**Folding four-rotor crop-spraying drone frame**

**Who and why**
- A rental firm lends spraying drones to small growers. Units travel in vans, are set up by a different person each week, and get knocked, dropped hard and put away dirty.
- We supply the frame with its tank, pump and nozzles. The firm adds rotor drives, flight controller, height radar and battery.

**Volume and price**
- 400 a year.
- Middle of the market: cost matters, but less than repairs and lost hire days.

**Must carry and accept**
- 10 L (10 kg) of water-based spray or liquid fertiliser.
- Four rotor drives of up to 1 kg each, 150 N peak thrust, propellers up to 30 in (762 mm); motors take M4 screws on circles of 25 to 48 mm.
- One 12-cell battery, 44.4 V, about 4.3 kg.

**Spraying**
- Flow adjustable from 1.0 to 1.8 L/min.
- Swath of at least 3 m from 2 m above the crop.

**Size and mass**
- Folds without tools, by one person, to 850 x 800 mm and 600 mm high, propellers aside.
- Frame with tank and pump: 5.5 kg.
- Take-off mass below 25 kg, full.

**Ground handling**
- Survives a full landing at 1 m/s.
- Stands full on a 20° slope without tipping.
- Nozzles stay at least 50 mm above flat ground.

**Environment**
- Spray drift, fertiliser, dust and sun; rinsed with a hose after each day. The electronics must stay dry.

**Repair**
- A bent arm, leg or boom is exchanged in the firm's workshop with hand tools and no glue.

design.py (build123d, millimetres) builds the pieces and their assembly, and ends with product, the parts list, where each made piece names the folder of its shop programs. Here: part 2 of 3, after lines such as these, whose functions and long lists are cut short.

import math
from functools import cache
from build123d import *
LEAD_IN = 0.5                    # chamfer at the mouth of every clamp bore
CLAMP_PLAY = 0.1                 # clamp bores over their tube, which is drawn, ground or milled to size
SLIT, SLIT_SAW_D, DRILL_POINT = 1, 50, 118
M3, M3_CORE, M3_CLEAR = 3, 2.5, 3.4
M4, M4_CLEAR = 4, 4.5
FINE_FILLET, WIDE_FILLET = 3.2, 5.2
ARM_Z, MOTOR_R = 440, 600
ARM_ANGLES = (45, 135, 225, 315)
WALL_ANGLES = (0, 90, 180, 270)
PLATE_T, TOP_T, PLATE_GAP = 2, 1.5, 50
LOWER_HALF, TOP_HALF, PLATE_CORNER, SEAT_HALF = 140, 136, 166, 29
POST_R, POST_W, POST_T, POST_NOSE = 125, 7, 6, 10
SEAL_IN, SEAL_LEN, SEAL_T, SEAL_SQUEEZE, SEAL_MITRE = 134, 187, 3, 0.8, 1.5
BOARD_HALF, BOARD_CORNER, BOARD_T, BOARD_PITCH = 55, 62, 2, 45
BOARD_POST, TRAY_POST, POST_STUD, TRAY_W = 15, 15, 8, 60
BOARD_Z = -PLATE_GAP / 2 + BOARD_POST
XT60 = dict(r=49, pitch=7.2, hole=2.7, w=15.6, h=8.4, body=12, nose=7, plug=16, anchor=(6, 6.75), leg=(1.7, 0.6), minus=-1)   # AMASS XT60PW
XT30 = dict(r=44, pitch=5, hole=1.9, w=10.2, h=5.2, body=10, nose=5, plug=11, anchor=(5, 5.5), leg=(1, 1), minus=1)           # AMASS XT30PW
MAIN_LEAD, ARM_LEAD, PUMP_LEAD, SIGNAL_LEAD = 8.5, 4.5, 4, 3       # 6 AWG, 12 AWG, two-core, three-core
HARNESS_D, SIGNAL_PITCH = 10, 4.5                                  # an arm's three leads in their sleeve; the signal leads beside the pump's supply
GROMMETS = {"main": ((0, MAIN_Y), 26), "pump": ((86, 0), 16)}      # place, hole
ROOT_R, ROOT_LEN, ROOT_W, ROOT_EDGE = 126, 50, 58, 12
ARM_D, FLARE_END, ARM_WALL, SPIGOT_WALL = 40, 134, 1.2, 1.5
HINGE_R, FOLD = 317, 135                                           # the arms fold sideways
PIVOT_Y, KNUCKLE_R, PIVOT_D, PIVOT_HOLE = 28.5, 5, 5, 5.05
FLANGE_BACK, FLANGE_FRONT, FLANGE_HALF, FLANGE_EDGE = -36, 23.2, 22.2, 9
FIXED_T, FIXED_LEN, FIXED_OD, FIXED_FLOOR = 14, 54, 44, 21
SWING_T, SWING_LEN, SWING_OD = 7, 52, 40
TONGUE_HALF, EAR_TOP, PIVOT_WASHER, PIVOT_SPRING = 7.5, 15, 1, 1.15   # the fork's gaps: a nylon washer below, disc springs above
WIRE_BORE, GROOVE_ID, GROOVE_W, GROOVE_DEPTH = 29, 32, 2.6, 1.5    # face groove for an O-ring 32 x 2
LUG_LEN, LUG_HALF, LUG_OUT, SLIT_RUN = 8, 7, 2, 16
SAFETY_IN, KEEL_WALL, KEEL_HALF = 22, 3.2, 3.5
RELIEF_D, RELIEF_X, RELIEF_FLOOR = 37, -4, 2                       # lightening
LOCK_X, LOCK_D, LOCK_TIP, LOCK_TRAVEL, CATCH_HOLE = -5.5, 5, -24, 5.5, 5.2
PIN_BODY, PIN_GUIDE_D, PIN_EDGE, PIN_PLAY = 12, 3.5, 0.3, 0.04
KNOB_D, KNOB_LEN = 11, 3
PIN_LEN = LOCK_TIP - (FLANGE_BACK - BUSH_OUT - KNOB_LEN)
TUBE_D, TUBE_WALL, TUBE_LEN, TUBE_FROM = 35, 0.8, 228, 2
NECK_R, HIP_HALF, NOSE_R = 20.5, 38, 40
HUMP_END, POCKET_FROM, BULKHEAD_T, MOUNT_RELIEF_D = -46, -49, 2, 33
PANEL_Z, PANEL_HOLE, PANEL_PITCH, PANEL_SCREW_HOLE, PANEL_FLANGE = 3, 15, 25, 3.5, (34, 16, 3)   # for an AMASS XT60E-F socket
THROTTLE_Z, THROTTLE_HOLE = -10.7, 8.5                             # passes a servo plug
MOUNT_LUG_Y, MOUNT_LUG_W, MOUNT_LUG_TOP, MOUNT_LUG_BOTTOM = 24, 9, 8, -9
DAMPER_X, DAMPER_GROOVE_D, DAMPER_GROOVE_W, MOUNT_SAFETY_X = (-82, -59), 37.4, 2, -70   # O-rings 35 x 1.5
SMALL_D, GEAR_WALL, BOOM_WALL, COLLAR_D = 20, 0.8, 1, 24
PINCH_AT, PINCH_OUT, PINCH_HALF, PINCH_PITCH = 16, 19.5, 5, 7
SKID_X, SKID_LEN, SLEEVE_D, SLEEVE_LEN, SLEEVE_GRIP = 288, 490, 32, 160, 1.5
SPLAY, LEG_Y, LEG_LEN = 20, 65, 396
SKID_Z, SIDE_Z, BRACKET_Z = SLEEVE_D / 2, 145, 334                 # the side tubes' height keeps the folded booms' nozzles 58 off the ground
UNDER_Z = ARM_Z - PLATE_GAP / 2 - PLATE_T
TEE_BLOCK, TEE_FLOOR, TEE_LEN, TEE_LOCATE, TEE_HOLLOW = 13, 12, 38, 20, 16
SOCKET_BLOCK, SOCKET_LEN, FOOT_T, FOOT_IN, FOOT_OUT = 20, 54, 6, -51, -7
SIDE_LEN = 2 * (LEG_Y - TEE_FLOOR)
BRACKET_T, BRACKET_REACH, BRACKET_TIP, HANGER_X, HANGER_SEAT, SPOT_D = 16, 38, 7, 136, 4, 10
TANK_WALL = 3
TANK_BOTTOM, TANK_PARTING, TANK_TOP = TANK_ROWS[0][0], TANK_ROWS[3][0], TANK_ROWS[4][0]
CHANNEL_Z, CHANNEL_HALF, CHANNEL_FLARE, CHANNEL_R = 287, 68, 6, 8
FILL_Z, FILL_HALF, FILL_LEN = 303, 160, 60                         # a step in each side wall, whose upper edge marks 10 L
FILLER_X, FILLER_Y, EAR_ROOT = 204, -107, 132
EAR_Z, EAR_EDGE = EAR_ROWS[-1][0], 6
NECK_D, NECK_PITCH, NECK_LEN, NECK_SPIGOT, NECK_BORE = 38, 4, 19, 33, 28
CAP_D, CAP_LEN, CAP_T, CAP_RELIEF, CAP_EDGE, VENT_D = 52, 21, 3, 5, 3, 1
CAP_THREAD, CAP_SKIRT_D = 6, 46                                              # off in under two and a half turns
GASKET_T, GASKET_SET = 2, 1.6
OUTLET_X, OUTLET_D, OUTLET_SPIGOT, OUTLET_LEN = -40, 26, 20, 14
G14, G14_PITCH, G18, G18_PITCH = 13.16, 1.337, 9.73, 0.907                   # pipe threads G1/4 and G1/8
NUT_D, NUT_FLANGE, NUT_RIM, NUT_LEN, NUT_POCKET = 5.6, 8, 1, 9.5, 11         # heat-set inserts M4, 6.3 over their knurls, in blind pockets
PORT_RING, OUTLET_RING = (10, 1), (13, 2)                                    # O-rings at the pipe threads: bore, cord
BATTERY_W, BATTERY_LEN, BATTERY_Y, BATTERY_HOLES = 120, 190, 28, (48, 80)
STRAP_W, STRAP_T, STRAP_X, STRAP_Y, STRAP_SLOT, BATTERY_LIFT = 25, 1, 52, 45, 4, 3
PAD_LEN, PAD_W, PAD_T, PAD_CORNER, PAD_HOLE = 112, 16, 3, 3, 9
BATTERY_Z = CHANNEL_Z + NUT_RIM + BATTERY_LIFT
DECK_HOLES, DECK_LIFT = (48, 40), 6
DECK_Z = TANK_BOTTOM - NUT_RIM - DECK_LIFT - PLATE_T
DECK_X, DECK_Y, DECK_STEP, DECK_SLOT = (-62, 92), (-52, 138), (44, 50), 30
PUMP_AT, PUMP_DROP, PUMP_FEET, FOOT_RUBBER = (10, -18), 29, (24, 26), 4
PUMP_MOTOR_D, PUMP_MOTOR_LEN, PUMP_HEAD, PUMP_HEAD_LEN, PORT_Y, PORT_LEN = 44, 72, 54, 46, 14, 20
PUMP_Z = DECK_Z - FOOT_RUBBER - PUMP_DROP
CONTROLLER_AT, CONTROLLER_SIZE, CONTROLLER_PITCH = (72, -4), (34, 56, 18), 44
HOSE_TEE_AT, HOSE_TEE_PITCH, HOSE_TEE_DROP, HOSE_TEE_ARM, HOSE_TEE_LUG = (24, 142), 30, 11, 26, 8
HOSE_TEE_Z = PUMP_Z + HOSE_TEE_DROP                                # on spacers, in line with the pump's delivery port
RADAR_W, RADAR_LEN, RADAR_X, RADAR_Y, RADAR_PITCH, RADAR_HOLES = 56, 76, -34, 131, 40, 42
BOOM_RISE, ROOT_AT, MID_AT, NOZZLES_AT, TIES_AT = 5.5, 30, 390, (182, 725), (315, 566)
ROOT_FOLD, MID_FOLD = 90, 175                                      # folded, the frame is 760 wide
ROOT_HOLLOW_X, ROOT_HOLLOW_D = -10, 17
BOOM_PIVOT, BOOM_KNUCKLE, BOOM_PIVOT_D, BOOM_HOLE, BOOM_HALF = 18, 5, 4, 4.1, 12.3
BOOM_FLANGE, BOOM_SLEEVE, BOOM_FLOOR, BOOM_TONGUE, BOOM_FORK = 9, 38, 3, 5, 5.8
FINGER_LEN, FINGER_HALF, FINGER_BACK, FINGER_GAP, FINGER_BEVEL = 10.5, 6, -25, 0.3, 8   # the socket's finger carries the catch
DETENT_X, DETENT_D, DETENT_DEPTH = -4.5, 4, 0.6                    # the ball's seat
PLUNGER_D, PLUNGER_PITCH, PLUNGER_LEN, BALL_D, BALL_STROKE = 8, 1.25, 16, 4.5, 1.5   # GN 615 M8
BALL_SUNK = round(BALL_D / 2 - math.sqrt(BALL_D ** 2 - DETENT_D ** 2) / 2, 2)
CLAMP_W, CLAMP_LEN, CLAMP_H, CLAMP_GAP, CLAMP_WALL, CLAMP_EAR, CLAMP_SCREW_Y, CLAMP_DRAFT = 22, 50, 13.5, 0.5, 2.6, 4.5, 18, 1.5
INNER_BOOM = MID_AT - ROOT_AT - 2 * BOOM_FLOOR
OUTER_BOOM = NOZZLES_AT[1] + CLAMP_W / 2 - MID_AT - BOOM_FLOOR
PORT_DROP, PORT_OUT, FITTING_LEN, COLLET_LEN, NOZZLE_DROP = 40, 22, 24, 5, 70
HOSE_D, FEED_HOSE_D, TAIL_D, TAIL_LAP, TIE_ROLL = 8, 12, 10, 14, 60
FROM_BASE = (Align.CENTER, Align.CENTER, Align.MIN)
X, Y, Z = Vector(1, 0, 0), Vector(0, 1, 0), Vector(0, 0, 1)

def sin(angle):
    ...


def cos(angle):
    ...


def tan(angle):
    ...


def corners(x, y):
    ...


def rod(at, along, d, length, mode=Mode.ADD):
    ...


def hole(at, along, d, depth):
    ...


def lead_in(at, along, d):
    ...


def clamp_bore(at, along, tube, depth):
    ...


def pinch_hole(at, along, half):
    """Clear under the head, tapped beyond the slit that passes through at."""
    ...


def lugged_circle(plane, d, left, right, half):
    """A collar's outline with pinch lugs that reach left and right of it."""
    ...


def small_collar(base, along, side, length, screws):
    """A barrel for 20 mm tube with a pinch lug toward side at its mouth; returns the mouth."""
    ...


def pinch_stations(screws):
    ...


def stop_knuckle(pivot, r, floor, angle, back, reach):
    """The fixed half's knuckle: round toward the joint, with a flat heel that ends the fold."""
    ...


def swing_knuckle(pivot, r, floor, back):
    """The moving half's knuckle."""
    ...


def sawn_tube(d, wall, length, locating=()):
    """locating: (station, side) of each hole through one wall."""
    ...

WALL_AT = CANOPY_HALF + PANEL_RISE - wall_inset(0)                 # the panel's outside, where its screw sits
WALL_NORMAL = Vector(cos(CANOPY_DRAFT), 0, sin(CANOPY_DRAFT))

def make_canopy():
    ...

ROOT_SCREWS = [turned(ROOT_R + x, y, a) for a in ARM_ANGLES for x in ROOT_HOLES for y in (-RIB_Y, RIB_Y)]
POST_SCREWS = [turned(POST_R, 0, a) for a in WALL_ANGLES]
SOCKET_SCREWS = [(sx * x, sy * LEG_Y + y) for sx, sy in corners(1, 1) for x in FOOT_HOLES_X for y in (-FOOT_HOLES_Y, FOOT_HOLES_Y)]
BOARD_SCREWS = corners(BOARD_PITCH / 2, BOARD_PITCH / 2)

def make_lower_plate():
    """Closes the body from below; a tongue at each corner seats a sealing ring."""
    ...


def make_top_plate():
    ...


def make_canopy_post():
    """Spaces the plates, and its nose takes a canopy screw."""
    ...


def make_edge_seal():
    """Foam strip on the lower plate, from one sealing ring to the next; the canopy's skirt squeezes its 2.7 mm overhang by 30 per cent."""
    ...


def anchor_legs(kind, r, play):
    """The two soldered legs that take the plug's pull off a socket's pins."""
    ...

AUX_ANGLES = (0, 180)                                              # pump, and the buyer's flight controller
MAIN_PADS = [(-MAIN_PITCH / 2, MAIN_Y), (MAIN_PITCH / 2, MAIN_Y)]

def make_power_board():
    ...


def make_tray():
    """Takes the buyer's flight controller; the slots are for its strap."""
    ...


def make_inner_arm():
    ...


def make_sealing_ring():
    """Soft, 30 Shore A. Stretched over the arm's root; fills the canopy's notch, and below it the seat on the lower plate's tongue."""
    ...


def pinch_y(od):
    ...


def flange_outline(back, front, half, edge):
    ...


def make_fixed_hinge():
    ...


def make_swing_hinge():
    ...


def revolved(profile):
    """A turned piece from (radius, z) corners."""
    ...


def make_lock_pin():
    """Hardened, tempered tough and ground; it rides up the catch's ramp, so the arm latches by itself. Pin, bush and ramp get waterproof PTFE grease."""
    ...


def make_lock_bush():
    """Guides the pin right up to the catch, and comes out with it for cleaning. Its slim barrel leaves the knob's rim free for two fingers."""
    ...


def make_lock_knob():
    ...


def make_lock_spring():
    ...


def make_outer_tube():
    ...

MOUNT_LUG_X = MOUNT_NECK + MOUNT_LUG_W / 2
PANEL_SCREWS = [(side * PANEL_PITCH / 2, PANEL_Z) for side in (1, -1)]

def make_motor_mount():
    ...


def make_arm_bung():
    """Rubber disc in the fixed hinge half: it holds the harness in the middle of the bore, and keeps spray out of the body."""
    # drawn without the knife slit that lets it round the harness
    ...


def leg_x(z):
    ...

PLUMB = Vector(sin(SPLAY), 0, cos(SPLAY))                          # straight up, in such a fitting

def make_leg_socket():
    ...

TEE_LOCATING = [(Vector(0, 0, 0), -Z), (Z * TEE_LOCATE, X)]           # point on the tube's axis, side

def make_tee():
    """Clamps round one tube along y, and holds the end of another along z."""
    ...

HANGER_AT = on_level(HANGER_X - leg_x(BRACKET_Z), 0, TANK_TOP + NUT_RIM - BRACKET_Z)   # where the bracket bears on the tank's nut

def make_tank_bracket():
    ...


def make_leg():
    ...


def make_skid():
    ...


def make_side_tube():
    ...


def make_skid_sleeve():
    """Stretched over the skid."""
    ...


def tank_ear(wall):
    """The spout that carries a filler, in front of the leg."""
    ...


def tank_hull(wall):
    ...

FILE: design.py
@cache
def tank_body(wall):
    """The tank's outside, or its inside if a wall is given."""
    with BuildPart() as body:
        add(tank_hull(wall))
        spout = [tank_ear(wall)]
        if wall:                                                                # the melt breaks the edge behind the spout
            spout.append((tank_ear(wall - 0.9) & tank_hull(wall - 0.9)).split(Plane.ZX.offset(FILLER_Y + 14)))
        for part in spout:
            add(part)
            add(part.mirror(Plane.YZ))
    return body.part


HANGER_NUTS = [(x, y, TANK_TOP) for x, y in corners(HANGER_X, LEG_Y)]
BATTERY_NUTS = [(x, BATTERY_Y + y, CHANNEL_Z) for x, y in corners(*BATTERY_HOLES)]
DECK_NUTS = [(x, y, TANK_BOTTOM) for x, y in corners(*DECK_HOLES)]
FILLERS = [(side * FILLER_X, FILLER_Y, EAR_Z) for side in (1, -1)]
TANK_INSERTS = [*((at, -Z) for at in HANGER_NUTS + BATTERY_NUTS), *((at, Z) for at in DECK_NUTS)]
TANK_HOLES = [*((at, -Z, NECK_SPIGOT) for at in FILLERS), ((OUTLET_X, 0, TANK_BOTTOM), Z, OUTLET_SPIGOT)]


def insert_boss():
    """The wall closes over each insert, so that no screw hole reaches the liquid."""
    with BuildPart(mode=Mode.PRIVATE) as boss:
        rod((0, 0, 1), Z, NUT_D + 2 * TANK_WALL, NUT_POCKET + TANK_WALL - 1)
        fillet(boss.edges().sort_by(Axis.Z)[-1], TANK_WALL)
    return boss.part


def make_tank():
    with BuildPart() as tank:
        add(tank_body(0))
        add(tank_body(TANK_WALL), mode=Mode.SUBTRACT)
        with Locations(*[(side * (FILL_HALF - 1), 0, FILL_Z) for side in (1, -1)]):
            Box(2, FILL_LEN, 7, align=(Align.CENTER, Align.CENTER, Align.MAX))  # upright outside, so that it draws from the mould
        seats, boss = [Plane(origin=at, z_dir=along) for at, along in TANK_INSERTS], insert_boss()
        with Locations(*seats):
            add(boss)
            Cylinder(NUT_D / 2, NUT_POCKET, align=FROM_BASE, mode=Mode.SUBTRACT)
        for at, along, d in TANK_HOLES:
            hole(at, along, d, TANK_WALL + 2)
    return tank.part


NECK_PROFILE = [(NECK_BORE / 2, -TANK_WALL), (NECK_SPIGOT / 2, -TANK_WALL), (NECK_SPIGOT / 2, 0), (NECK_D / 2, 0), (NECK_D / 2, NECK_LEN - 1), (NECK_D / 2 - 1, NECK_LEN), (NECK_BORE / 2, NECK_LEN)]


def make_filler_neck():
    """Spin-welded into the tank; thread M38 x 4."""
    return revolved(NECK_PROFILE)


CAP_RELIEF_D = NECK_D + 0.6


def make_filler_cap():
    """z counts from the gasket's seat."""
    with BuildPart() as cap:
        rod((0, 0, CAP_T), -Z, CAP_D, CAP_LEN)
        fillet(cap.edges().sort_by(Axis.Z)[-1], CAP_EDGE)
        hole((0, 0, 0), -Z, NECK_D, CAP_LEN)
        hole((0, 0, 0), -Z, CAP_RELIEF_D, CAP_RELIEF)
        hole((0, 0, -CAP_RELIEF - CAP_THREAD), -Z, CAP_SKIRT_D, CAP_LEN)
        hole((0, 0, 0), Z, VENT_D, CAP_T)
    return cap.part


def make_cap_gasket():
    return washer(NECK_BORE, NECK_D, GASKET_T)


def make_outlet():
    """Spin-welded into the sump; tapped G1/4."""
    return revolved([(G14 / 2, -OUTLET_LEN), (OUTLET_D / 2 - LEAD_IN, -OUTLET_LEN), (OUTLET_D / 2, LEAD_IN - OUTLET_LEN), (OUTLET_D / 2, 0), (OUTLET_SPIGOT / 2, 0), (OUTLET_SPIGOT / 2, TANK_WALL), (G14 / 2, TANK_WALL)])


def make_battery_plate():
    with BuildPart() as plate:
        with BuildSketch():
            RectangleRounded(BATTERY_W, BATTERY_LEN, 8)
            with Locations(*corners(*BATTERY_HOLES)):
                Circle(M4_CLEAR / 2, mode=Mode.SUBTRACT)
            with GridLocations(2 * STRAP_X, 2 * STRAP_Y, 2, 2):
                SlotOverall(STRAP_W + 5, STRAP_SLOT, rotation=90, mode=Mode.SUBTRACT)
            with Locations(*[(0, side * y) for side in (1, -1) for y in (19, 40, 61)]):
                SlotOverall(80, 13, mode=Mode.SUBTRACT)
        extrude(amount=PLATE_T)
    return plate.part


def make_battery_pad():
    """Non-slip rubber, higher than the screw heads that stand in its holes."""
    with BuildPart() as pad:
        with BuildSketch():
            RectangleRounded(PAD_LEN, PAD_W, PAD_CORNER)
            with GridLocations(2 * BATTERY_HOLES[0], 0, 2, 1):
                Circle(PAD_HOLE / 2, mode=Mode.SUBTRACT)
        extrude(amount=PAD_T)
    return pad.part


PUMP_SCREWS = [(PUMP_AT[0] + y, PUMP_AT[1] + x) for x, y in corners(*PUMP_FEET)]
CONTROLLER_SCREWS = [(CONTROLLER_AT[0], CONTROLLER_AT[1] + side * CONTROLLER_PITCH / 2) for side in (1, -1)]
HOSE_TEE_SCREWS = [(HOSE_TEE_AT[0] + side * HOSE_TEE_PITCH / 2, HOSE_TEE_AT[1] - HOSE_TEE_DROP) for side in (1, -1)]
RADAR_SCREWS = [(RADAR_X + side * RADAR_PITCH / 2, RADAR_Y) for side in (1, -1)]


def make_pump_deck():
    with BuildPart() as deck:
        with BuildSketch() as outline:
            (left, right), (front, back) = DECK_X, DECK_Y
            Polygon((left, front), (right, front), (right, DECK_STEP[1]), DECK_STEP, (DECK_STEP[0], back), (left, back), align=None)
            fillet(outline.vertices(), 8)
            with Locations(((left + DECK_STEP[0]) / 2, (DECK_STEP[1] + back) / 2 - 6)):
                RectangleRounded(76, 60, 10, mode=Mode.SUBTRACT)
            with Locations((PUMP_AT[0] + 5, 0)):
                RectangleRounded(24, 76, 8, mode=Mode.SUBTRACT)
            with Locations(*corners(*DECK_HOLES), *PUMP_SCREWS):
                Circle(M4_CLEAR / 2, mode=Mode.SUBTRACT)
            with Locations(*CONTROLLER_SCREWS, *HOSE_TEE_SCREWS, *RADAR_SCREWS):
                Circle(M3_CLEAR / 2, mode=Mode.SUBTRACT)
            with Locations((left, 0)):                                          # open, so that the deck comes off a full tank
                SlotCenterToCenter(2 * (OUTLET_X - left), DECK_SLOT, mode=Mode.SUBTRACT)
        extrude(amount=PLATE_T)
    return deck.part


def make_radar_plate():
    """Takes the buyer's height radar, looking down."""
    with BuildPart() as plate:
        with BuildSketch():
            with Locations((0, RADAR_LEN / 2 - 7)):
                RectangleRounded(RADAR_W, RADAR_LEN, 6)
            with Locations((0, RADAR_LEN / 2)):
                Circle(14, mode=Mode.SUBTRACT)
                with Locations(*corners(RADAR_HOLES / 2, RADAR_HOLES / 2)):
                    Circle(M3_CLEAR / 2, mode=Mode.SUBTRACT)
            with GridLocations(RADAR_PITCH, 0, 2, 1):
                Circle(M3_CLEAR / 2, mode=Mode.SUBTRACT)
        extrude(amount=PLATE_T)
    return plate.part


# ---------------------------------------------------------------- booms
def boom_ears(angle):
    for z in (BOOM_FORK, -BOOM_HALF):
        extrude(Pos(0, 0, z) * stop_knuckle(BOOM_PIVOT, BOOM_KNUCKLE, BOOM_HALF, angle, BOOM_FLANGE, BOOM_FLANGE - 2), BOOM_HALF - BOOM_FORK, dir=Z)
    hole((0, BOOM_PIVOT, -BOOM_HALF), Z, BOOM_HOLE, 2 * BOOM_HALF)


def detent_seat():
    hole((DETENT_X, -BOOM_HALF, 0), Y, DETENT_D, DETENT_DEPTH)
    with Locations(Plane(origin=(DETENT_X, DETENT_DEPTH - BOOM_HALF, 0), z_dir=Y)):
        Cone(DETENT_D / 2, 0, DETENT_D / 2 / tan(DRILL_POINT / 2), align=FROM_BASE, mode=Mode.SUBTRACT)


def boom_sleeve(way):
    """The socket's runs along +x with its lug away from the pivot; the fork's is turned half round."""
    extrude(flange_outline(-BOOM_HALF, BOOM_HALF, BOOM_HALF, 3), way * BOOM_FLANGE)
    mouth = small_collar(X * way * BOOM_FLANGE, X * way, Y * -way, BOOM_SLEEVE - BOOM_FLANGE, 2)
    clamp_bore(mouth, X * -way, SMALL_D, BOOM_SLEEVE - BOOM_FLOOR)
    for s in pinch_stations(2):
        pinch_hole(mouth - (X * s + Y * PINCH_AT) * way, -Z, PINCH_HALF)


def make_boom_root():
    """Clamps on the side tube and carries the boom's fork."""
    with BuildPart() as root:
        extrude(lugged_circle(Plane.XZ.shift_origin((-ROOT_AT, 0, 0)), 2 * BOOM_HALF, PINCH_OUT, 0, PINCH_HALF), BOOM_HALF, both=True)
        Box(ROOT_AT, 2 * BOOM_HALF, 2 * BOOM_HALF, align=(Align.MAX, Align.CENTER, Align.CENTER))
        hole((ROOT_HOLLOW_X, 0, -BOOM_HALF), Z, ROOT_HOLLOW_D, 2 * BOOM_HALF)
        boom_ears(ROOT_FOLD)
        detent_seat()
        clamp_bore((-ROOT_AT, BOOM_HALF, 0), -Y, SMALL_D, 2 * BOOM_HALF)
        lead_in((-ROOT_AT, -BOOM_HALF, 0), Y, SMALL_D + CLAMP_PLAY)
        with Locations((-ROOT_AT, 0, 0)):
            Box(PINCH_OUT, 2 * BOOM_HALF, SLIT, align=(Align.MAX, Align.CENTER, Align.CENTER), mode=Mode.SUBTRACT)
        for y in (-PINCH_PITCH, PINCH_PITCH):
            pinch_hole(Vector(-ROOT_AT - PINCH_AT, y, 0), -Z, PINCH_HALF)
        hole((-ROOT_AT, 0, 0), Z, M3, COLLAR_D)                                 # the locating screw sets the boom's rise
    return root.part


def make_boom_fork():
    with BuildPart() as fork:
        boom_sleeve(-1)
        boom_ears(MID_FOLD)
        detent_seat()
    return fork.part


def make_boom_socket():
    with BuildPart() as socket:
        boom_sleeve(1)
        extrude(swing_knuckle(BOOM_PIVOT, BOOM_KNUCKLE, BOOM_HALF, BOOM_FLANGE), BOOM_TONGUE, both=True)
        hole((0, BOOM_PIVOT, -BOOM_TONGUE), Z, BOOM_HOLE, 2 * BOOM_TONGUE)
        with BuildSketch(Plane.YZ) as root:
            Rectangle(2 * BOOM_HALF, 2 * BOOM_HALF)
            Rectangle(-FINGER_BACK, 2 * FINGER_HALF, align=(Align.MAX, Align.CENTER))
            fillet([v for v in root.vertices() if abs(v.X + BOOM_HALF) < 0.01 and abs(abs(v.Y) - FINGER_HALF) < 0.01], FINE_FILLET)
            Rectangle(-FINGER_BACK, 2 * (FINGER_HALF + FINE_FILLET), align=(Align.MAX, Align.CENTER), mode=Mode.INTERSECT)
            split(bisect_by=Plane.YZ.offset(0.5 - BOOM_HALF), keep=Keep.BOTTOM)
        extrude(amount=BOOM_FLANGE)
        with Locations((0, FINGER_BACK, 0)):
            Box(FINGER_LEN, -FINGER_BACK - BOOM_HALF - FINGER_GAP, 2 * FINGER_HALF, align=(Align.MAX, Align.MIN, Align.CENTER))
        chamfer(socket.edges().filter_by(Axis.Z).group_by(Axis.Y)[0].sort_by(Axis.X)[-1], FINGER_BEVEL)
        hole((DETENT_X, FINGER_BACK, 0), Y, PLUNGER_D, -FINGER_BACK - BOOM_HALF)
    return socket.part


def make_inner_boom():
    return sawn_tube(SMALL_D, BOOM_WALL, INNER_BOOM)


def make_outer_boom():
    return sawn_tube(SMALL_D, BOOM_WALL, OUTER_BOOM)


def make_nozzle_clamp():
    """One half of a nozzle holder: a saddle with two screw wells."""
    with BuildPart(mode=Mode.PRIVATE) as wells:
        with BuildSketch(Plane.XY.offset(CLAMP_EAR)):
            with GridLocations(0, CLAMP_LEN / 2 + 5, 1, 2):
                RectangleRounded(CLAMP_W - 2 * CLAMP_WALL - 1, CLAMP_LEN / 2 - 2 * CLAMP_WALL - 5.6, 3)
        extrude(amount=CLAMP_H, taper=-CLAMP_DRAFT)
        hole((-CLAMP_W, 0, 0), X, SMALL_D + 2 * CLAMP_WALL, 2 * CLAMP_W)
    with BuildPart() as clamp:
        with BuildSketch(Plane.XY.offset(CLAMP_GAP)):
            RectangleRounded(CLAMP_W, CLAMP_LEN, 6)
        extrude(amount=CLAMP_H - CLAMP_GAP, taper=CLAMP_DRAFT)
        fillet(clamp.edges().group_by(Axis.Z)[-1], 1)
        add(wells.part, mode=Mode.SUBTRACT)
        hole((-CLAMP_W, 0, 0), X, SMALL_D, 2 * CLAMP_W)
        for y in (-CLAMP_SCREW_Y, CLAMP_SCREW_Y):
            hole((0, y, 0), Z, M3_CLEAR, CLAMP_EAR)
    return clamp.part


# ---------------------------------------------------------------- bought parts
CAP_HEADS = {3: (5.5, 2.5), 4: (7, 3)}                             # ISO 4762: head, key
SHOULDER_HEADS = {4: (7, 3, 2.5, 3, 7), 5: (9, 4, 3, 4, 8)}        # head, height, key, thread, its length
BUTTON_HEADS = {3: (5.7, 1.65, 2), 4: (7.6, 2.2, 2.5)}             # ISO 7380: head, height, key
LOCK_NUTS = {3: (5.5, 2.4, 4), 4: (7, 3.2, 5)}                     # ISO 10511: flats, hexagon, height


def hexagon(z, flats, length, mode=Mode.ADD):
    with BuildSketch(Plane.XY.offset(z)) as outline:
        RegularPolygon(flats / 2, 6, major_radius=False)
    extrude(outline.sketch, length, mode=mode)


@cache
def cap_screw(d, length):
    head, key = CAP_HEADS[d]
    with BuildPart() as screw:
        rod((0, 0, 0), Z, head, d)
        rod((0, 0, 0), -Z, d, length)
        hexagon(d, key, -0.55 * d, Mode.SUBTRACT)
    return screw.part


@cache
def button_screw(d, length):
    head, high, key = BUTTON_HEADS[d]
    with BuildPart() as screw:
        add(revolved([(0, -length), (d / 2, -length), (d / 2, 0), (head / 2, 0), (head / 2, 0.15 * high), (0.45 * head, 0.4 * high), (0.6 * key, high), (0, high)]))
        hexagon(high, key, -0.6 * high, Mode.SUBTRACT)
    return screw.part


def shoulder_screw(d, length):
    head, high, key, thread, tail = SHOULDER_HEADS[d]
    with BuildPart() as screw:
        rod((0, 0, 0), Z, head, high)
        rod((0, 0, 0), -Z, d, length)
        rod((0, 0, 0), -Z, thread, length + tail)
        hexagon(high, key, -0.6 * high, Mode.SUBTRACT)
    return screw.part


def set_screw(length):
    with BuildPart() as screw:
        rod((0, 0, 0), -Z, M3, length)
        hexagon(0, 1.5, -1.2, Mode.SUBTRACT)
    return screw.part


@cache
def lock_nut(d):
    flats, body, high = LOCK_NUTS[d]
    with BuildPart() as nut:
        hexagon(0, flats, body)
        rod((0, 0, 0), Z, 0.94 * flats, high)
        hole((0, 0, 0), Z, d, high)
    return nut.part


def washer(bore, d, t):
    with BuildPart() as ring:
        rod((0, 0, 0), Z, d, t)
        hole((0, 0, 0), Z, bore, t)
    return ring.part


def o_ring(bore, cord):
    with BuildPart() as ring:
        Torus((bore + cord) / 2, cord / 2)
    return ring.part


RING_DEPTH, RING_ROOM = 0.78, 1.3                                  # a fitting's recess, in cords of its O-ring


def ring_recess(thread, ring, way):
    """In the face at z = 0, round the thread."""
    with BuildSketch() as recess:
        Circle(thread / 2 + RING_ROOM * ring[1])
        Circle(thread / 2, mode=Mode.SUBTRACT)
    extrude(recess.sketch, way * RING_DEPTH * ring[1], mode=Mode.SUBTRACT)


def standoff(length, stud=0):
    with BuildPart() as post:
        hexagon(0, 5.5, length)
        hole((0, 0, length), -Z, M3, stud or length)
        if stud:
            rod((0, 0, 0), -Z, M3, stud)
    return post.part


def grommet(d, bores, lip=2, panel=PLATE_T):
    """Split, so that it goes round leads that have their plugs on; it seals on them and takes their pull. bores: (x, y, lead)."""
    r = d / 2
    with BuildPart() as bush:
        add(revolved([(0, -1.5), (r + lip, -1.5), (r + lip, 0), (r, 0), (r, panel), (r + lip, panel), (r + lip, panel + 1.5), (0, panel + 1.5)]))
        for x, y, lead in bores:
            hole((x, y, -1.5), Z, lead, panel + 3)
    return bush.part


def plunger_body():
    """z counts from the nose."""
    with BuildPart() as body:
        rod((0, 0, 0), -Z, PLUNGER_D, PLUNGER_LEN)
        hole((0, 0, 0), -Z, BALL_D + 0.1, PLUNGER_LEN - 3)
        with Locations((0, 0, -PLUNGER_LEN)):
            Box(1, PLUNGER_D, 3, mode=Mode.SUBTRACT)
    return body.part


def plunger_ball():
    with BuildPart() as ball:
        with Locations((0, 0, BALL_STROKE - BALL_D / 2)):
            Sphere(BALL_D / 2)
    return ball.part


def hose_clip():
    # drawn as one with the hose's wall that it squeezes onto the tail
    with BuildPart() as clip:
        add(washer(TAIL_D, FEED_HOSE_D + 1.6, 7))
        with Locations((FEED_HOSE_D / 2 + 0.4, 0, 0)):
            Box(3, 4, 7, align=(Align.MIN, Align.CENTER, Align.MIN))
    return clip.part


def keyed_outline(x, kind, inset):
    """An XT connector's section, with two corners cut so that it goes in one way only; the cut side is minus, and its kind says which way along y that lies."""
    with BuildSketch(Plane.YZ.offset(x)) as outline:
        with Locations((0, kind["h"] / 2)):
            Rectangle(kind["w"] - 2 * inset, kind["h"] - 2 * inset)
        chamfer([v for v in outline.vertices() if v.X * kind["minus"] > 0], kind["h"] / 4)
    return outline.sketch


def power_socket(kind, pins=True):
    with BuildPart() as socket:
        extrude(keyed_outline(-3, kind, 0), kind["body"], dir=X)
        extrude(keyed_outline(kind["body"] - 3, kind, 0.8), kind["nose"], dir=X)
        if pins:
            for y in (-kind["pitch"] / 2, kind["pitch"] / 2):
                rod((0, y, 1), -Z, kind["hole"] - 0.2, BOARD_T + 2)
            with Locations((kind["anchor"][0], 0)):
                Box(2, 2 * kind["anchor"][1] + 1, 2.5, align=FROM_BASE)
            extrude(anchor_legs(kind, 0, 0.2), -BOARD_T - 1)
    return socket.part


def power_plug(kind):
    with BuildPart() as plug:
        extrude(keyed_outline(kind["body"] - 3, kind, 0), kind["plug"], dir=X)
        extrude(keyed_outline(kind["body"] - 3, kind, 0.81), kind["nose"], dir=X, mode=Mode.SUBTRACT)
    return plug.part


QS8 = dict(pitch=14, w=28, h=13, body=26, nose=12, plug=14, minus=-1)   # plug: the length of its rinse cap
PANEL_TAIL = 8


def panel_socket():
    """x counts from the back of its flange, which has two moulded-in nuts."""
    wide, high, t = PANEL_FLANGE
    with BuildPart() as socket:
        with BuildSketch(Plane.YZ):
            RectangleRounded(wide, high, 5)
        extrude(amount=t)
        extrude(Pos(0, 0, -XT60["h"] / 2) * keyed_outline(t, XT60, 0.8), XT60["nose"], dir=X)
        with BuildSketch(Plane.YZ):
            SlotOverall(PANEL_HOLE - 1, 7)
        extrude(amount=-PANEL_TAIL)
        for y, _ in PANEL_SCREWS:
            rod((0, y, 0), X, 7, t + 2)
            hole((0, y, 0), X, M3, t + 2)
    return socket.part


def sealed_plug():
    """Round, with a lip that seals in its other half."""
    with BuildPart() as plug:
        rod((0, 0, 0), X, 8, 22)
        hole((22, 0, 0), -X, 6, 8)
    return plug.part


def signal_plug():
    with BuildPart() as plug:
        Box(14, 8, 3, align=(Align.MIN, Align.CENTER, Align.CENTER))
    return plug.part


def tank_insert():
    # drawn without the knurls that the melt fills
    return revolved([(M4 / 2, -NUT_LEN), (NUT_D / 2, -NUT_LEN), (NUT_D / 2, 0), (NUT_FLANGE / 2, 0), (NUT_FLANGE / 2, NUT_RIM), (M4 / 2, NUT_RIM)])


def tube_plug():
    # its ribs are drawn as one plain stem
    r = SMALL_D / 2
    return revolved([(0, 0), (r - 4, 0), (r - 4, -12), (r - GEAR_WALL + 0.3, -12), (r - GEAR_WALL + 0.3, 0), (r, 0), (r, 2), (r - 2, 3), (0, 3)])


def battery_strap():
    inside = 2 * STRAP_X - STRAP_SLOT
    with BuildPart() as strap:
        with BuildSketch(Plane.XZ):
            with Locations((0, PLATE_T / 2)):
                RectangleRounded(inside + 2 * STRAP_T, PLATE_T + 2 * STRAP_T, STRAP_T)
                Rectangle(inside, PLATE_T, mode=Mode.SUBTRACT)
        extrude(amount=STRAP_W / 2, both=True)
    return strap.part


ELBOW_DROP, ELBOW_OUT = 12, 30


def outlet_elbow():
    """G1/4 elbow with a 12 mm hose tail and a gauze thimble that stands in the sump. The tail swivels, so the hexagon is tightened home on its O-ring."""
    with BuildPart() as elbow:
        rod((0, 0, 0), -Z, 17, ELBOW_DROP + 8)
        hexagon(-5, 22, 5)
        ring_recess(G14, OUTLET_RING, -1)
        rod((0, 0, 0), Z, G14, 10)
        rod((0, 0, 0), Z, 10, OUTLET_LEN + TANK_WALL + 14)
        rod((0, 0, -ELBOW_DROP), -X, TAIL_D, ELBOW_OUT)
        hole((0, 0, -ELBOW_DROP - 4), Z, 8, ELBOW_DROP + OUTLET_LEN + TANK_WALL + 17)
        hole((0, 0, -ELBOW_DROP), -X, 7, ELBOW_OUT)
        for z in (3, 9):
            hole((0, -6, OUTLET_LEN + TANK_WALL + z), Y, 5, 12)
    return elbow.part


PUMP_FACE = -12                                                    # where the motor meets the head


def pump_case():
    with BuildPart() as pump:
        rod((PUMP_FACE, 0, 0), X, PUMP_MOTOR_D, PUMP_MOTOR_LEN)
        with BuildSketch(Plane.YZ.offset(PUMP_FACE)):
            RectangleRounded(PUMP_HEAD, PUMP_HEAD - 4, 12)
        extrude(amount=-PUMP_HEAD_LEN)
        with BuildSketch(Plane.XY.offset(PUMP_DROP)):
            RectangleRounded(2 * PUMP_FEET[0] + 12, 2 * PUMP_FEET[1] + 12, 6)
        extrude(amount=-8)
        for x, y in corners(*PUMP_FEET):
            hole((x, y, PUMP_DROP), -Z, M4, 8)
        end = PUMP_FACE - PUMP_HEAD_LEN
        for y in (-PORT_Y, PORT_Y):
            rod((end, y, 0), -X, TAIL_D, PORT_LEN)
            hole((end - PORT_LEN, y, 0), X, 7, PORT_LEN + 8)
        rod((end + 10, 0, 0), -Z, 16, PUMP_HEAD / 2 + 8)                        # bypass valve, from the delivery back to the inlet
        hole((end + 6, 0, 0), X, 38, 8)                                         # valve chamber
        hole((PUMP_FACE + 6, 0, 0), X, 29, PUMP_MOTOR_LEN - 16)                 # armature
        hole((PUMP_FACE - 22, 0, 0), X, 26, 14)                                 # eccentric
        hole((PUMP_FACE - 8, 0, 0), X, 5.1, PUMP_MOTOR_LEN + 8)                 # bearings
        hole((PUMP_FACE + PUMP_MOTOR_LEN, 0, -10), -X, 3, 12)                   # breather
    return pump.part


def pump_rotor():
    with BuildPart() as rotor:
        rod((PUMP_FACE - 20, 0, 0), X, 5, PUMP_MOTOR_LEN + 16)
        rod((PUMP_FACE + 6.2, 0, 0), X, 28, PUMP_MOTOR_LEN - 16.4)
        rod((PUMP_FACE - 19, 0, 1.5), X, 19, 8)
    return rotor.part


def pump_controller():
    w, length, high = CONTROLLER_SIZE
    with BuildPart() as case:
        with BuildSketch():
            RectangleRounded(w, length, 3)
        extrude(amount=-high)
        with Locations((0, 0, -high)), GridLocations(5, 0, 6, 1):
            Box(2.5, length, 4, align=FROM_BASE, mode=Mode.SUBTRACT)            # cooling fins
        for y in (-CONTROLLER_PITCH / 2, CONTROLLER_PITCH / 2):
            hole((0, y, 0), -Z, M3, 8)
    return case.part


def hose_tee():
    at = Vector(0, 0, -HOSE_TEE_DROP)
    with BuildPart() as tee:
        rod(at - X * HOSE_TEE_ARM, X, 15, 2 * HOSE_TEE_ARM)
        rod(at, -Y, 20, HOSE_TEE_ARM + 4)
        with Locations((0, -HOSE_TEE_DROP, 0)):
            Box(HOSE_TEE_PITCH + 7, 8, HOSE_TEE_LUG, align=(Align.CENTER, Align.CENTER, Align.MAX))
        hole(at - X * HOSE_TEE_ARM, X, HOSE_D, 2 * HOSE_TEE_ARM)
        hole(at, -Y, FEED_HOSE_D, HOSE_TEE_ARM + 4)
        for x in (-HOSE_TEE_PITCH / 2, HOSE_TEE_PITCH / 2):
            hole((x, -HOSE_TEE_DROP, 0), -Z, M3_CLEAR, HOSE_TEE_LUG)
    return tee.part


NOZZLE_FLANGE = 7


def nozzle_body():
    """z counts from the boom's axis: flange, through ports, and the anti-drip valve behind."""
    with BuildPart() as body:
        with BuildSketch(Plane.XY.offset(-CLAMP_H)):
            RectangleRounded(CLAMP_W - 2, CLAMP_LEN - 2, 6)
        extrude(amount=-NOZZLE_FLANGE)
        rod((0, 0, -CLAMP_H), -Z, 19, NOZZLE_DROP - CLAMP_H)
        rod((0, 0, -NOZZLE_DROP), -Z, 14, 10)
        rod((-PORT_OUT, 0, -PORT_DROP), X, 16, 2 * PORT_OUT)
        rod((0, 0, -57), Y, 16, 26)
        rod((0, 26, -57), Y, 24, 16)
        hole((-PORT_OUT, 0, -PORT_DROP), X, 6, 2 * PORT_OUT)
        hole((0, 0, -PORT_DROP), -Z, 5, NOZZLE_DROP)
        for side in (1, -1):
            hole((side * PORT_OUT, 0, -PORT_DROP), X * -side, G18, 9)
            hole((0, side * CLAMP_SCREW_Y, -CLAMP_H), -Z, M3, NOZZLE_FLANGE)
    return body.part


def nozzle_cap():
    """Bayonet cap with its flat-fan tip."""
    with BuildPart() as cap:
        rod((0, 0, -NOZZLE_DROP), -Z, 26, 17)
        with Locations((0, 0, -NOZZLE_DROP - 9)):
            Box(36, 5, 14)
        rod((0, 0, -NOZZLE_DROP - 17), -Z, 10, 4)
        hole((0, 0, -NOZZLE_DROP), -Z, 14, 10)
        hole((0, 0, -NOZZLE_DROP), -Z, 5, 19)
        hole((0, 0, -NOZZLE_DROP), -Z, 1, 21)
    return cap.part


def fitting_body():
    with BuildPart() as fitting:
        hexagon(0, 14, FITTING_LEN / 2)
        rod((0, 0, 0), Z, 13.5, FITTING_LEN)
        rod((0, 0, 0), -Z, G18, 7)
        ring_recess(G18, PORT_RING, 1)
        hole((0, 0, -7), Z, 6, FITTING_LEN)
        hole((0, 0, FITTING_LEN), -Z, HOSE_D, 16)
        hole((0, 0, FITTING_LEN), -Z, 10, 4)
    return fitting.part


def fitting_collet():
    r, top = HOSE_D / 2, FITTING_LEN + COLLET_LEN
    return revolved([(r, FITTING_LEN - 4), (5, FITTING_LEN - 4), (5, FITTING_LEN), (7, FITTING_LEN), (7, top), (r, top)])


def port_plug():
    with BuildPart() as plug:
        hexagon(0, 14, 3)
        rod((0, 0, 0), -Z, G18, 7)
        ring_recess(G18, PORT_RING, 1)
    return plug.part


HOSE_OFF = (SMALL_D + HOSE_D) / 2


def cable_tie():
    def loop(grow):
        lean = math.degrees(math.asin((SMALL_D - HOSE_D) / 2 / HOSE_OFF))
        big, small = SMALL_D / 2 + grow, HOSE_D / 2 + grow
        a, b = (big * cos(lean), -big * sin(lean)), (small * cos(lean), -HOSE_OFF - small * sin(lean))
        with BuildSketch(Plane.YZ) as outline:
            with BuildLine():
                ThreePointArc(a, (0, big), (-a[0], a[1]))
                ThreePointArc(b, (0, -HOSE_OFF - small), (-b[0], b[1]))
                Line(a, b)
                Line((-a[0], a[1]), (-b[0], b[1]))
            make_face()
        return outline.sketch

    with BuildPart() as tie:
        extrude(loop(1), 2, both=True)
        with Locations((0, 0, -HOSE_OFF - HOSE_D / 2 - 3)):
            Box(6, 5, 5)
        extrude(loop(0), 3, both=True, mode=Mode.SUBTRACT)
    return tie.part


# ---------------------------------------------------------------- assembly
def facing(at, way):
    return Plane(origin=at, z_dir=way).location


def point(place, *at):
    return tuple(round(v, 3) for v in (place * Pos(*at)).position)


def heading(place, way):
    return tuple(round(v, 6) for v in (place * Pos(way)).position - place.position)


def each(places, *inner):
    return [place * sub for place in places for sub in inner]


def over(spots, z, way=Z):
    return [facing((x, y, z), way) for x, y, *_ in spots]


if __name__ == "__main__":
    centre = Pos(0, 0, ARM_Z)
    arms = [Rot(0, 0, a) * centre for a in ARM_ANGLES]
    walls = [Rot(0, 0, a) * centre for a in WALL_ANGLES]
    hinges, mounts = each(arms, Pos(HINGE_R, 0, 0)), each(arms, Pos(MOTOR_R, 0, 0))
    pivots, locks = each(hinges, Pos(0, PIVOT_Y, 0)), each(hinges, facing((LOCK_X, LOCK_TIP, 0), -Y))
    low, high, board_top = ARM_Z - PLATE_GAP / 2, ARM_Z + PLATE_GAP / 2, ARM_Z + BOARD_Z + BOARD_T
    sides = [Rot(0, 0, 0), Rot(0, 0, 180)]                         # right, left

    def on_legs(z):
        return each(sides, *[Pos(leg_x(z), y, z) * Rot(0, -SPLAY, 0) for y in (-LEG_Y, LEG_Y)])

    skid_tees, sockets, brackets = on_legs(SKID_Z), on_legs(UNDER_Z), on_legs(BRACKET_Z)
    side_tees = [leg * Plane(origin=(0, 0, 0), x_dir=-X, z_dir=Y * way).location for leg, way in zip(on_legs(SIDE_Z), (1, -1, 1, -1))]
    skids = each(sides, Pos(SKID_X, 0, SKID_Z))
    booms = each(sides, Pos(leg_x(SIDE_Z), 0, SIDE_Z) * Rot(0, -BOOM_RISE, 0))
    flip, upright = Rot(180, 0, 0), Location()
    roots = [boom * Pos(ROOT_AT, 0, 0) * roll for boom, roll in zip(booms, (flip, upright))]      # fold forward
    middles = [boom * Pos(MID_AT, 0, 0) * side for boom, side in zip(booms, sides)]               # fold backward; the left has its fork outboard
    boom_pivots = [boom * Pos(x, way * rear * BOOM_PIVOT, 0) for boom, rear in zip(booms, (1, -1)) for x, way in ((ROOT_AT, -1), (MID_AT, 1))]
    boom_sockets = [roots[0], middles[0], roots[1], middles[1]]
    catches = each(boom_sockets, facing((DETENT_X, BALL_SUNK - BALL_STROKE - BOOM_HALF, 0), Y))
    nozzles = [boom * Pos(x, 0, 0) * side for boom, side in zip(booms, sides) for x in NOZZLES_AT]
    ports = [boom * facing((x + way * PORT_OUT, 0, -PORT_DROP), X * way) for boom in booms for x, way in ((NOZZLES_AT[0], -1), (NOZZLES_AT[0], 1), (NOZZLES_AT[1], -1))]
    ties = [boom * Pos(x, 0, 0) * Rot(-rear * TIE_ROLL, 0, 0) for boom, rear in zip(booms, (1, -1)) for x in TIES_AT]
    pump = Pos(*PUMP_AT, PUMP_Z) * Rot(0, 0, -90)
    port_end = PUMP_FACE - PUMP_HEAD_LEN - PORT_LEN
    tails = [facing((OUTLET_X - ELBOW_OUT, 0, TANK_BOTTOM - OUTLET_LEN - ELBOW_DROP), X), *each([pump], *[facing((port_end, y, 0), X) for y in (-PORT_Y, PORT_Y)])]
    arm_sockets = [arm * Pos(XT60["r"], 0, BOARD_Z + BOARD_T) for arm in arms]
    aux_sockets = [Rot(0, 0, a) * Pos(XT30["r"], 0, board_top) for a in AUX_ANGLES]

    canopy_screws = each(walls, facing(X * WALL_AT + WALL_NORMAL * 1.35, WALL_NORMAL))
    skid_ends = each(skids, *[facing(Y * way * SKID_LEN / 2, Y * way) for way in (1, -1)])
    battery_plug = Pos(0, 130, ARM_Z - 74) * Rot(0, 0, 90)
    lead_sockets = each(mounts, Pos(POCKET_FROM, 0, PANEL_Z))
    plugged_ports = each(booms, facing((NOZZLES_AT[1] + PORT_OUT, 0, -PORT_DROP), X))
    elbow = Pos(OUTLET_X, 0, TANK_BOTTOM - OUTLET_LEN)
    tray_top = board_top + TRAY_POST + PLATE_T
    tray_plugs = [Rot(0, 0, a) * Pos(TRAY_W / 2, y, tray_top + 1.5) * Rot(0, 0, 180) for a, y in ((90, -8), (90, 8), (270, -8), (270, 8), (0, -5), (0, 5))]   # four arms, pump, radar
    throttle_plugs = each(mounts, Pos(-26, 22, 2) * Rot(0, 0, 25))
    loose_plug = Pos(SKID_X - 6, 150, SLEEVE_D + 12) * Rot(0, 20, 90)

    def sleeve_screws(way, length, od):
        return [Pos(way * (length - LUG_LEN / 2), side * pinch_y(od), LUG_HALF) for side in (1, -1)]

    def boom_screws(way):
        return [Pos(way * (BOOM_SLEEVE - s), -way * PINCH_AT, PINCH_HALF) for s in pinch_stations(2)]

    tee_screws = [*[facing((PINCH_AT, y, -PINCH_HALF), -Z) for y in (-PINCH_PITCH, PINCH_PITCH)], facing((-PINCH_AT, PINCH_HALF, TEE_LEN - pinch_stations(1)[0]), Y)]

    at = {
        "Tank": [Location()],
        "Tank nut": [*over(HANGER_NUTS, TANK_TOP), *over(BATTERY_NUTS, CHANNEL_Z), *over(DECK_NUTS, TANK_BOTTOM, -Z)],
        "Filler neck": over(FILLERS, EAR_Z),
        "Cap gasket": over(FILLERS, EAR_Z + NECK_LEN),
        "Filler cap": over(FILLERS, EAR_Z + NECK_LEN + GASKET_SET),
        "Outlet": [Pos(OUTLET_X, 0, TANK_BOTTOM)],
        "Outlet elbow": [elbow],
        "Outlet seal": [elbow * Pos(0, 0, -RING_DEPTH * OUTLET_RING[1] / 2)],
        "Battery spacer": over(BATTERY_NUTS, CHANNEL_Z + NUT_RIM),
        "Battery plate": [Pos(0, BATTERY_Y, BATTERY_Z)],
        "Battery strap": [Pos(0, BATTERY_Y + y, BATTERY_Z) for y in (-STRAP_Y, STRAP_Y)],
        "Battery pad": [Pos(0, BATTERY_Y + k * BATTERY_HOLES[1], BATTERY_Z + PLATE_T) for k in (-1, 0, 1)],
        "Battery plate screw": over(BATTERY_NUTS, BATTERY_Z + PLATE_T),
        "Deck spacer": over(DECK_NUTS, DECK_Z + PLATE_T),
        "Pump deck": [Pos(0, 0, DECK_Z)],
        "Deck screw": over(DECK_NUTS, DECK_Z, -Z),
        "Pump foot": over(PUMP_SCREWS, DECK_Z - FOOT_RUBBER),
        "Pump": [pump],
        "Pump rotor": [pump],
        "Pump screw": over(PUMP_SCREWS, DECK_Z + PLATE_T),
        "Pump controller": [Pos(*CONTROLLER_AT, DECK_Z)],
        "Hose tee spacer": over(HOSE_TEE_SCREWS, HOSE_TEE_Z),
        "Hose tee": [Pos(*HOSE_TEE_AT, HOSE_TEE_Z)],
        "Radar plate": [Pos(RADAR_X, RADAR_Y, DECK_Z - PLATE_T)],
        "Controller screw": over(CONTROLLER_SCREWS, DECK_Z + PLATE_T),
        "Hose tee screw": over(HOSE_TEE_SCREWS, DECK_Z + PLATE_T),
        "Hose tee nut": over(HOSE_TEE_SCREWS, HOSE_TEE_Z - HOSE_TEE_LUG, -Z),
        "Hose clip": each(tails, Pos(0, 0, 4)),
        "Radar screw": over(RADAR_SCREWS, DECK_Z + PLATE_T),
        "Radar nut": over(RADAR_SCREWS, DECK_Z - PLATE_T, -Z),
        "Tank bracket": brackets,
        "Hanger screw": each(brackets, facing(HANGER_AT + PLUMB * HANGER_SEAT, PLUMB)),
        "Bracket screw": each(brackets, facing((PINCH_AT, PINCH_HALF, 0), Y)),
        "Bracket locating screw": each(brackets, facing(Y * COLLAR_D / 2, Y)),
        "Side tube": each(sides, Pos(leg_x(SIDE_Z), -SIDE_LEN / 2, SIDE_Z) * Rot(0, 0, 90)),
        "Tee": side_tees + skid_tees,
        "Tee screw": each(side_tees + skid_tees, *tee_screws),
        "Tee locating screw": each(side_tees + skid_tees, *[facing(spot + side * COLLAR_D / 2, side) for spot, side in TEE_LOCATING]),
        "Leg": each(skid_tees, Pos(0, 0, TEE_FLOOR) * Rot(0, -90, 0)),
        "Skid": each(skids, Pos(0, -SKID_LEN / 2, 0) * Rot(0, 0, 90)),
        "Skid sleeve": each(skid_ends, Rot(0, 90, 0)),
        "Skid plug": skid_ends,
        "Leg socket": sockets,
        "Socket pinch screw": each(sockets, *[facing((-PINCH_AT, PINCH_HALF, s - SOCKET_LEN), Y) for s in pinch_stations(2)]),
        "Socket screw": over(SOCKET_SCREWS, low),
        "Lower plate": [Pos(0, 0, UNDER_Z)],
        "Top plate": [Pos(0, 0, high)],
        "Main grommet": [Pos(*GROMMETS["main"][0], UNDER_Z)],
        "Pump grommet": [Pos(*GROMMETS["pump"][0], UNDER_Z)],
        "Edge seal": each(walls, Pos(SEAL_IN, 0, -PLATE_GAP / 2)),
        "Canopy post": each(walls, Pos(POST_R, 0, 0)),
        "Post screw": over(POST_SCREWS, UNDER_Z, -Z) + over(POST_SCREWS, high + TOP_T),
        "Board post": over(BOARD_SCREWS, low),
        "Tray post": over(BOARD_SCREWS, board_top),
        "Power board": [centre * Pos(0, 0, BOARD_Z)],
        "Tray": [Pos(0, 0, board_top + TRAY_POST)],
        "Board screw": over(BOARD_SCREWS, UNDER_Z, -Z) + over(BOARD_SCREWS, tray_top),
        "Arm socket": arm_sockets,
        "Arm plug": arm_sockets,
        "Accessory socket": aux_sockets,
        "Pump plug": aux_sockets[:1],
        "Battery plug": [battery_plug],
        "Battery cap": [battery_plug],
        "Motor lead socket": lead_sockets,
        "Lead socket screw": each(mounts, *[facing((POCKET_FROM - BULKHEAD_T, y, z), -X) for y, z in PANEL_SCREWS]),
        "Throttle grommet": each(mounts, facing((POCKET_FROM - BULKHEAD_T, 0, THROTTLE_Z), X)),
        "Throttle plug": throttle_plugs,
        "Controller plug": tray_plugs,
        "Signal plug": [loose_plug],
        "Canopy": [centre],
        "Canopy washer": each(walls, facing(X * WALL_AT, WALL_NORMAL)),
        "Canopy side screw": canopy_screws[::2],
        "Canopy end screw": canopy_screws[1::2],
        "Inner arm": each(arms, Pos(ROOT_R, 0, 0)),
        "Sealing ring": each(arms, Pos(PLATE_CORNER, 0, 0)),
        "Root screw": over(ROOT_SCREWS, UNDER_Z, -Z) + over(ROOT_SCREWS, high + TOP_T),
        "Fixed hinge": hinges,
        "Swing hinge": hinges,
        "Hinge seal": each(hinges, facing((1 - GROOVE_DEPTH, 0, 0), X)),
        "Pivot washer": each(pivots, Pos(0, 0, -TONGUE_HALF - PIVOT_WASHER)),
        "Pivot spring": each(pivots, Pos(0, 0, TONGUE_HALF)),                     # dished, and pressed to its gap; drawn flat with its shim
        "Pivot screw": each(pivots, Pos(0, 0, EAR_TOP)),
        "Pivot nut": each(pivots, facing((0, 0, -EAR_TOP), -Z)),
        "Lock pin": locks,
        "Lock spring": each(locks, Pos(0, 0, PIN_BODY)),
        "Lock bush": each(hinges, facing((LOCK_X, FLANGE_BACK, 0), -Y)),
        "Lock knob": each(locks, Pos(0, 0, PIN_LEN - KNOB_LEN)),
        "Hinge screw": each(hinges, *sleeve_screws(-1, FIXED_LEN, FIXED_OD), *sleeve_screws(1, SWING_LEN, SWING_OD)),
        "Safety screw": [place * facing((x, 0, -r), -Z) for hinge, mount in zip(hinges, mounts) for place, x, r in (
            (hinge, SAFETY_IN - FIXED_LEN, ARM_D / 2 + KEEL_WALL), (hinge, SWING_LEN - SAFETY_IN, TUBE_D / 2 + KEEL_WALL), (mount, MOUNT_SAFETY_X, NECK_R))],
        "Outer tube": each(hinges, Pos(TUBE_FROM, 0, 0)),
        "Motor mount": mounts,
        "Damping ring": each(mounts, *[facing((x, 0, 0), X) for x in DAMPER_X]),
        "Arm bung": each(hinges, facing((RELIEF_X, 0, 0), -X)),
        "Mount screw": each(mounts, *[Pos(MOUNT_LUG_X, side * MOUNT_LUG_Y, MOUNT_LUG_TOP) for side in (1, -1)]),
        "Boom root": roots,
        "Boom root screw": each(roots, *[Pos(-ROOT_AT - PINCH_AT, y, PINCH_HALF) for y in (-PINCH_PITCH, PINCH_PITCH)]),
        "Root locating screw": each(roots, Pos(-ROOT_AT, 0, COLLAR_D / 2)),
        "Boom socket": boom_sockets,
        "Boom socket screw": each(boom_sockets, *boom_screws(1)),
        "Ball plunger": catches,
        "Plunger ball": catches,
        "Boom fork": middles,
        "Boom fork screw": each(middles, *boom_screws(-1)),
        "Inner boom": each(booms, Pos(ROOT_AT + BOOM_FLOOR, 0, 0)),
        "Outer boom": each(booms, Pos(MID_AT + BOOM_FLOOR, 0, 0)),
        "Boom washer": each(boom_pivots, Pos(0, 0, -BOOM_FORK)),
        "Friction washer": each(boom_pivots, Pos(0, 0, BOOM_TONGUE)),               # likewise
        "Boom pivot washer": each(boom_pivots, Pos(0, 0, BOOM_HALF)),
        "Boom pivot screw": each(boom_pivots, Pos(0, 0, BOOM_HALF + 0.8)),
        "Boom pivot nut": each(boom_pivots, facing((0, 0, -BOOM_HALF), -Z)),
        "Nozzle clamp": each(nozzles, upright, flip),
        "Nozzle screw": each(nozzles, *[Pos(0, y, CLAMP_EAR) for y in (-CLAMP_SCREW_Y, CLAMP_SCREW_Y)]),
        "Nozzle body": nozzles,
        "Nozzle cap": nozzles,
        "Hose fitting": ports,
        "Fitting collet": ports,
        "Port plug": plugged_ports,
        "Port seal": each(ports + plugged_ports, Pos(0, 0, RING_DEPTH * PORT_RING[1] / 2)),
        "Cable tie": ties,
    }

    def copies(name, piece):
        return [place * piece for place in at[name]]

    assembly = Compound(children=[
        *copies("Tank", make_tank()),  # Tank
        *copies("Tank nut", tank_insert()),  # Tank nut
        *copies("Filler neck", make_filler_neck()),  # Filler neck
        *copies("Cap gasket", make_cap_gasket()),  # Cap gasket
        *copies("Filler cap", make_filler_cap()),  # Filler cap
        *copies("Outlet", make_outlet()),  # Outlet
        *copies("Outlet elbow", outlet_elbow()),  # Outlet elbow
        *copies("Outlet seal", o_ring(*OUTLET_RING)),  # Outlet seal
        *copies("Battery spacer", washer(4.3, 9, BATTERY_LIFT)),  # Battery spacer
        *copies("Battery plate", make_battery_plate()),  # Battery plate
        *copies("Battery strap", battery_strap()),  # Battery strap
        *copies("Battery pad", make_battery_pad()),  # Battery pad
        *copies("Battery plate screw", button_screw(4, 12)),  # Battery plate screw
        *copies("Deck spacer", washer(4.3, 9, DECK_LIFT)),  # Deck spacer
        *copies("Pump deck", make_pump_deck()),  # Pump deck
        *copies("Deck screw", button_screw(4, 16)),  # Deck screw
        *copies("Pump foot", washer(4.3, 12, FOOT_RUBBER)),  # Pump foot
        *copies("Pump", pump_case()),  # Pump
        *copies("Pump rotor", pump_rotor()),  # Pump rotor
        *copies("Pump screw", button_screw(4, 12)),  # Pump screw
        *copies("Pump controller", pump_controller()),  # Pump controller
        *copies("Hose tee spacer", washer(3.2, 7, DECK_Z - HOSE_TEE_Z)),  # Hose tee spacer
        *copies("Hose tee", hose_tee()),  # Hose tee
        *copies("Radar plate", make_radar_plate()),  # Radar plate
        *copies("Controller screw", cap_screw(3, 8)),  # Controller screw
        *copies("Hose tee screw", cap_screw(3, 40)),  # Hose tee screw
        *copies("Hose tee nut", lock_nut(3)),  # Hose tee nut
        *copies("Hose clip", hose_clip()),  # Hose clip
        *copies("Radar screw", cap_screw(3, 10)),  # Radar screw
        *copies("Radar nut", lock_nut(3)),  # Radar nut
        *copies("Tank bracket", make_tank_bracket()),  # Tank bracket
        *copies("Hanger screw", cap_screw(4, 12)),  # Hanger screw
        *copies("Bracket screw", cap_screw(3, 10)),  # Bracket screw
        *copies("Bracket locating screw", set_screw(3)),  # Bracket locating screw
        *copies("Side tube", make_side_tube()),  # Side tube
        *copies("Tee", make_tee()),  # Tee
        *copies("Tee screw", cap_screw(3, 10)),  # Tee screw
        *copies("Tee locating screw", set_screw(3)),  # Tee locating screw
        *copies("Leg", make_leg()),  # Leg
        *copies("Skid", make_skid()),  # Skid
        *copies("Skid sleeve", make_skid_sleeve()),  # Skid sleeve
        *copies("Skid plug", tube_plug()),  # Skid plug
        *copies("Leg socket", make_leg_socket()),  # Leg socket
        *copies("Socket pinch screw", cap_screw(3, 10)),  # Socket pinch screw
        *copies("Socket screw", cap_screw(3, 8)),  # Socket screw
        *copies("Lower plate", make_lower_plate()),  # Lower plate
        *copies("Top plate", make_top_plate()),  # Top plate
        *copies("Main grommet", grommet(GROMMETS["main"][1], [(x, 0, MAIN_LEAD) for x, _ in MAIN_PADS])),  # Main grommet
        *copies("Pump grommet", grommet(GROMMETS["pump"][1], [(0, 0, PUMP_LEAD), (0, -SIGNAL_PITCH, SIGNAL_LEAD), (0, SIGNAL_PITCH, SIGNAL_LEAD)])),  # Pump grommet
        *copies("Edge seal", make_edge_seal()),  # Edge seal
        *copies("Canopy post", make_canopy_post()),  # Canopy post
        *copies("Post screw", cap_screw(3, 10)),  # Post screw
        *copies("Board post", standoff(BOARD_POST)),  # Board post
        *copies("Tray post", standoff(TRAY_POST, POST_STUD)),  # Tray post
        *copies("Power board", make_power_board()),  # Power board
        *copies("Tray", make_tray()),  # Tray
        *copies("Board screw", cap_screw(3, 8)),  # Board screw
        *copies("Arm socket", power_socket(XT60)),  # Arm socket
        *copies("Arm plug", power_plug(XT60)),  # Arm plug
        *copies("Accessory socket", power_socket(XT30)),  # Accessory socket
        *copies("Pump plug", power_plug(XT30)),  # Pump plug
        *copies("Battery plug", power_socket(QS8, False)),  # Battery plug
        *copies("Battery cap", power_plug(QS8)),  # Battery cap
        *copies("Motor lead socket", panel_socket()),  # Motor lead socket
        *copies("Lead socket screw", button_screw(3, 6)),  # Lead socket screw
        *copies("Throttle grommet", grommet(THROTTLE_HOLE, [(0, 0, SIGNAL_LEAD)], 1.2, BULKHEAD_T)),  # Throttle grommet
        *copies("Throttle plug", signal_plug()),  # Throttle plug
        *copies("Controller plug", signal_plug()),  # Controller plug
        *copies("Signal plug", sealed_plug()),  # Signal plug
        *copies("Canopy", make_canopy()),  # Canopy
        *copies("Canopy washer", washer(M3, 6, 1.5)),  # Canopy washer
        *copies("Canopy side screw", button_screw(3, 8)),  # Canopy side screw
        *copies("Canopy end screw", button_screw(3, 8)),  # Canopy end screw
        *copies("Inner arm", make_inner_arm()),  # Inner arm
        *copies("Sealing ring", make_sealing_ring()),  # Sealing ring
        *copies("Root screw", cap_screw(3, 6)),  # Root screw
        *copies("Fixed hinge", make_fixed_hinge()),  # Fixed hinge
        *copies("Swing hinge", make_swing_hinge()),  # Swing hinge
        *copies("Hinge seal", o_ring(32, 2)),  # Hinge seal
        *copies("Pivot washer", washer(5.3, 10, PIVOT_WASHER)),  # Pivot washer
        *copies("Pivot spring", washer(5.2, 10, PIVOT_SPRING)),  # Pivot spring
        *copies("Pivot screw", shoulder_screw(PIVOT_D, 2 * EAR_TOP)),  # Pivot screw
        *copies("Pivot nut", lock_nut(4)),  # Pivot nut
        *copies("Lock pin", make_lock_pin()),  # Lock pin
        *copies("Lock spring", make_lock_spring()),  # Lock spring
        *copies("Lock bush", make_lock_bush()),  # Lock bush
        *copies("Lock knob", make_lock_knob()),  # Lock knob
        *copies("Hinge screw", cap_screw(3, 12)),  # Hinge screw
        *copies("Safety screw", cap_screw(3, 5)),  # Safety screw
        *copies("Outer tube", make_outer_tube()),  # Outer tube
        *copies("Motor mount", make_motor_mount()),  # Motor mount
        *copies("Damping ring", o_ring(35, 1.5)),  # Damping ring
        *copies("Arm bung", make_arm_bung()),  # Arm bung
        *copies("Mount screw", cap_screw(3, 16)),  # Mount screw
        *copies("Boom root", make_boom_root()),  # Boom root
        *copies("Boom root screw", cap_screw(3, 10)),  # Boom root screw
        *copies("Root locating screw", set_screw(3)),  # Root locating screw
        *copies("Boom socket", make_boom_socket()),  # Boom socket
        *copies("Boom socket screw", cap_screw(3, 10)),  # Boom socket screw
        *copies("Ball plunger", plunger_body()),  # Ball plunger
        *copies("Plunger ball", plunger_ball()),  # Plunger ball
        *copies("Boom fork", make_boom_fork()),  # Boom fork
        *copies("Boom fork screw", cap_screw(3, 10)),  # Boom fork screw
        *copies("Inner boom", make_inner_boom()),  # Inner boom
        *copies("Outer boom", make_outer_boom()),  # Outer boom
        *copies("Boom washer", washer(4.3, 9, 0.8)),  # Boom washer
        *copies("Friction washer", washer(4.2, 10, BOOM_FORK - BOOM_TONGUE)),  # Friction washer
        *copies("Boom pivot washer", washer(4.3, 9, 0.8)),  # Boom pivot washer
        *copies("Boom pivot screw", shoulder_screw(BOOM_PIVOT_D, 25)),  # Boom pivot screw
        *copies("Boom pivot nut", lock_nut(3)),  # Boom pivot nut
        *copies("Nozzle clamp", make_nozzle_clamp()),  # Nozzle clamp
        *copies("Nozzle screw", cap_screw(3, 25)),  # Nozzle screw
        *copies("Nozzle body", nozzle_body()),  # Nozzle body
        *copies("Nozzle cap", nozzle_cap()),  # Nozzle cap
        *copies("Hose fitting", fitting_body()),  # Hose fitting
        *copies("Fitting collet", fitting_collet()),  # Fitting collet
        *copies("Port plug", port_plug()),  # Port plug
        *copies("Port seal", o_ring(*PORT_RING)),  # Port seal
        *copies("Cable tie", cable_tie()),  # Cable tie
    ])

    def names(piece, *numbers):
        return [f"{piece}-{n}" for n in numbers or range(1, len(at[piece]) + 1)]

    def share(piece, k, parts):
        """The numbers of a piece's copies that belong to the k-th of so many like limbs."""
        count = len(at[piece]) // parts
        return range(k * count + 1, (k + 1) * count + 1)

    def put(piece, *numbers, way=Z, travel=20, beside=None):
        """Steps that bring copies in along their own way; those that come from the same side go together."""
        steps = {}
        for n in numbers or range(1, len(at[piece]) + 1):
            steps.setdefault(heading(at[piece][n - 1], way), []).extend(names(piece, n) + (names(beside, n) if beside else []))
        return [{"put": group, "from": side, "travel": travel} for side, group in steps.items()]

    def built(name, steps, way, travel):
        return [{"group": name, "steps": steps}, {"put": ["@" + name], "from": way, "travel": travel}]

    def first(piece, n=1):
        return [{"put": names(piece, n)}]
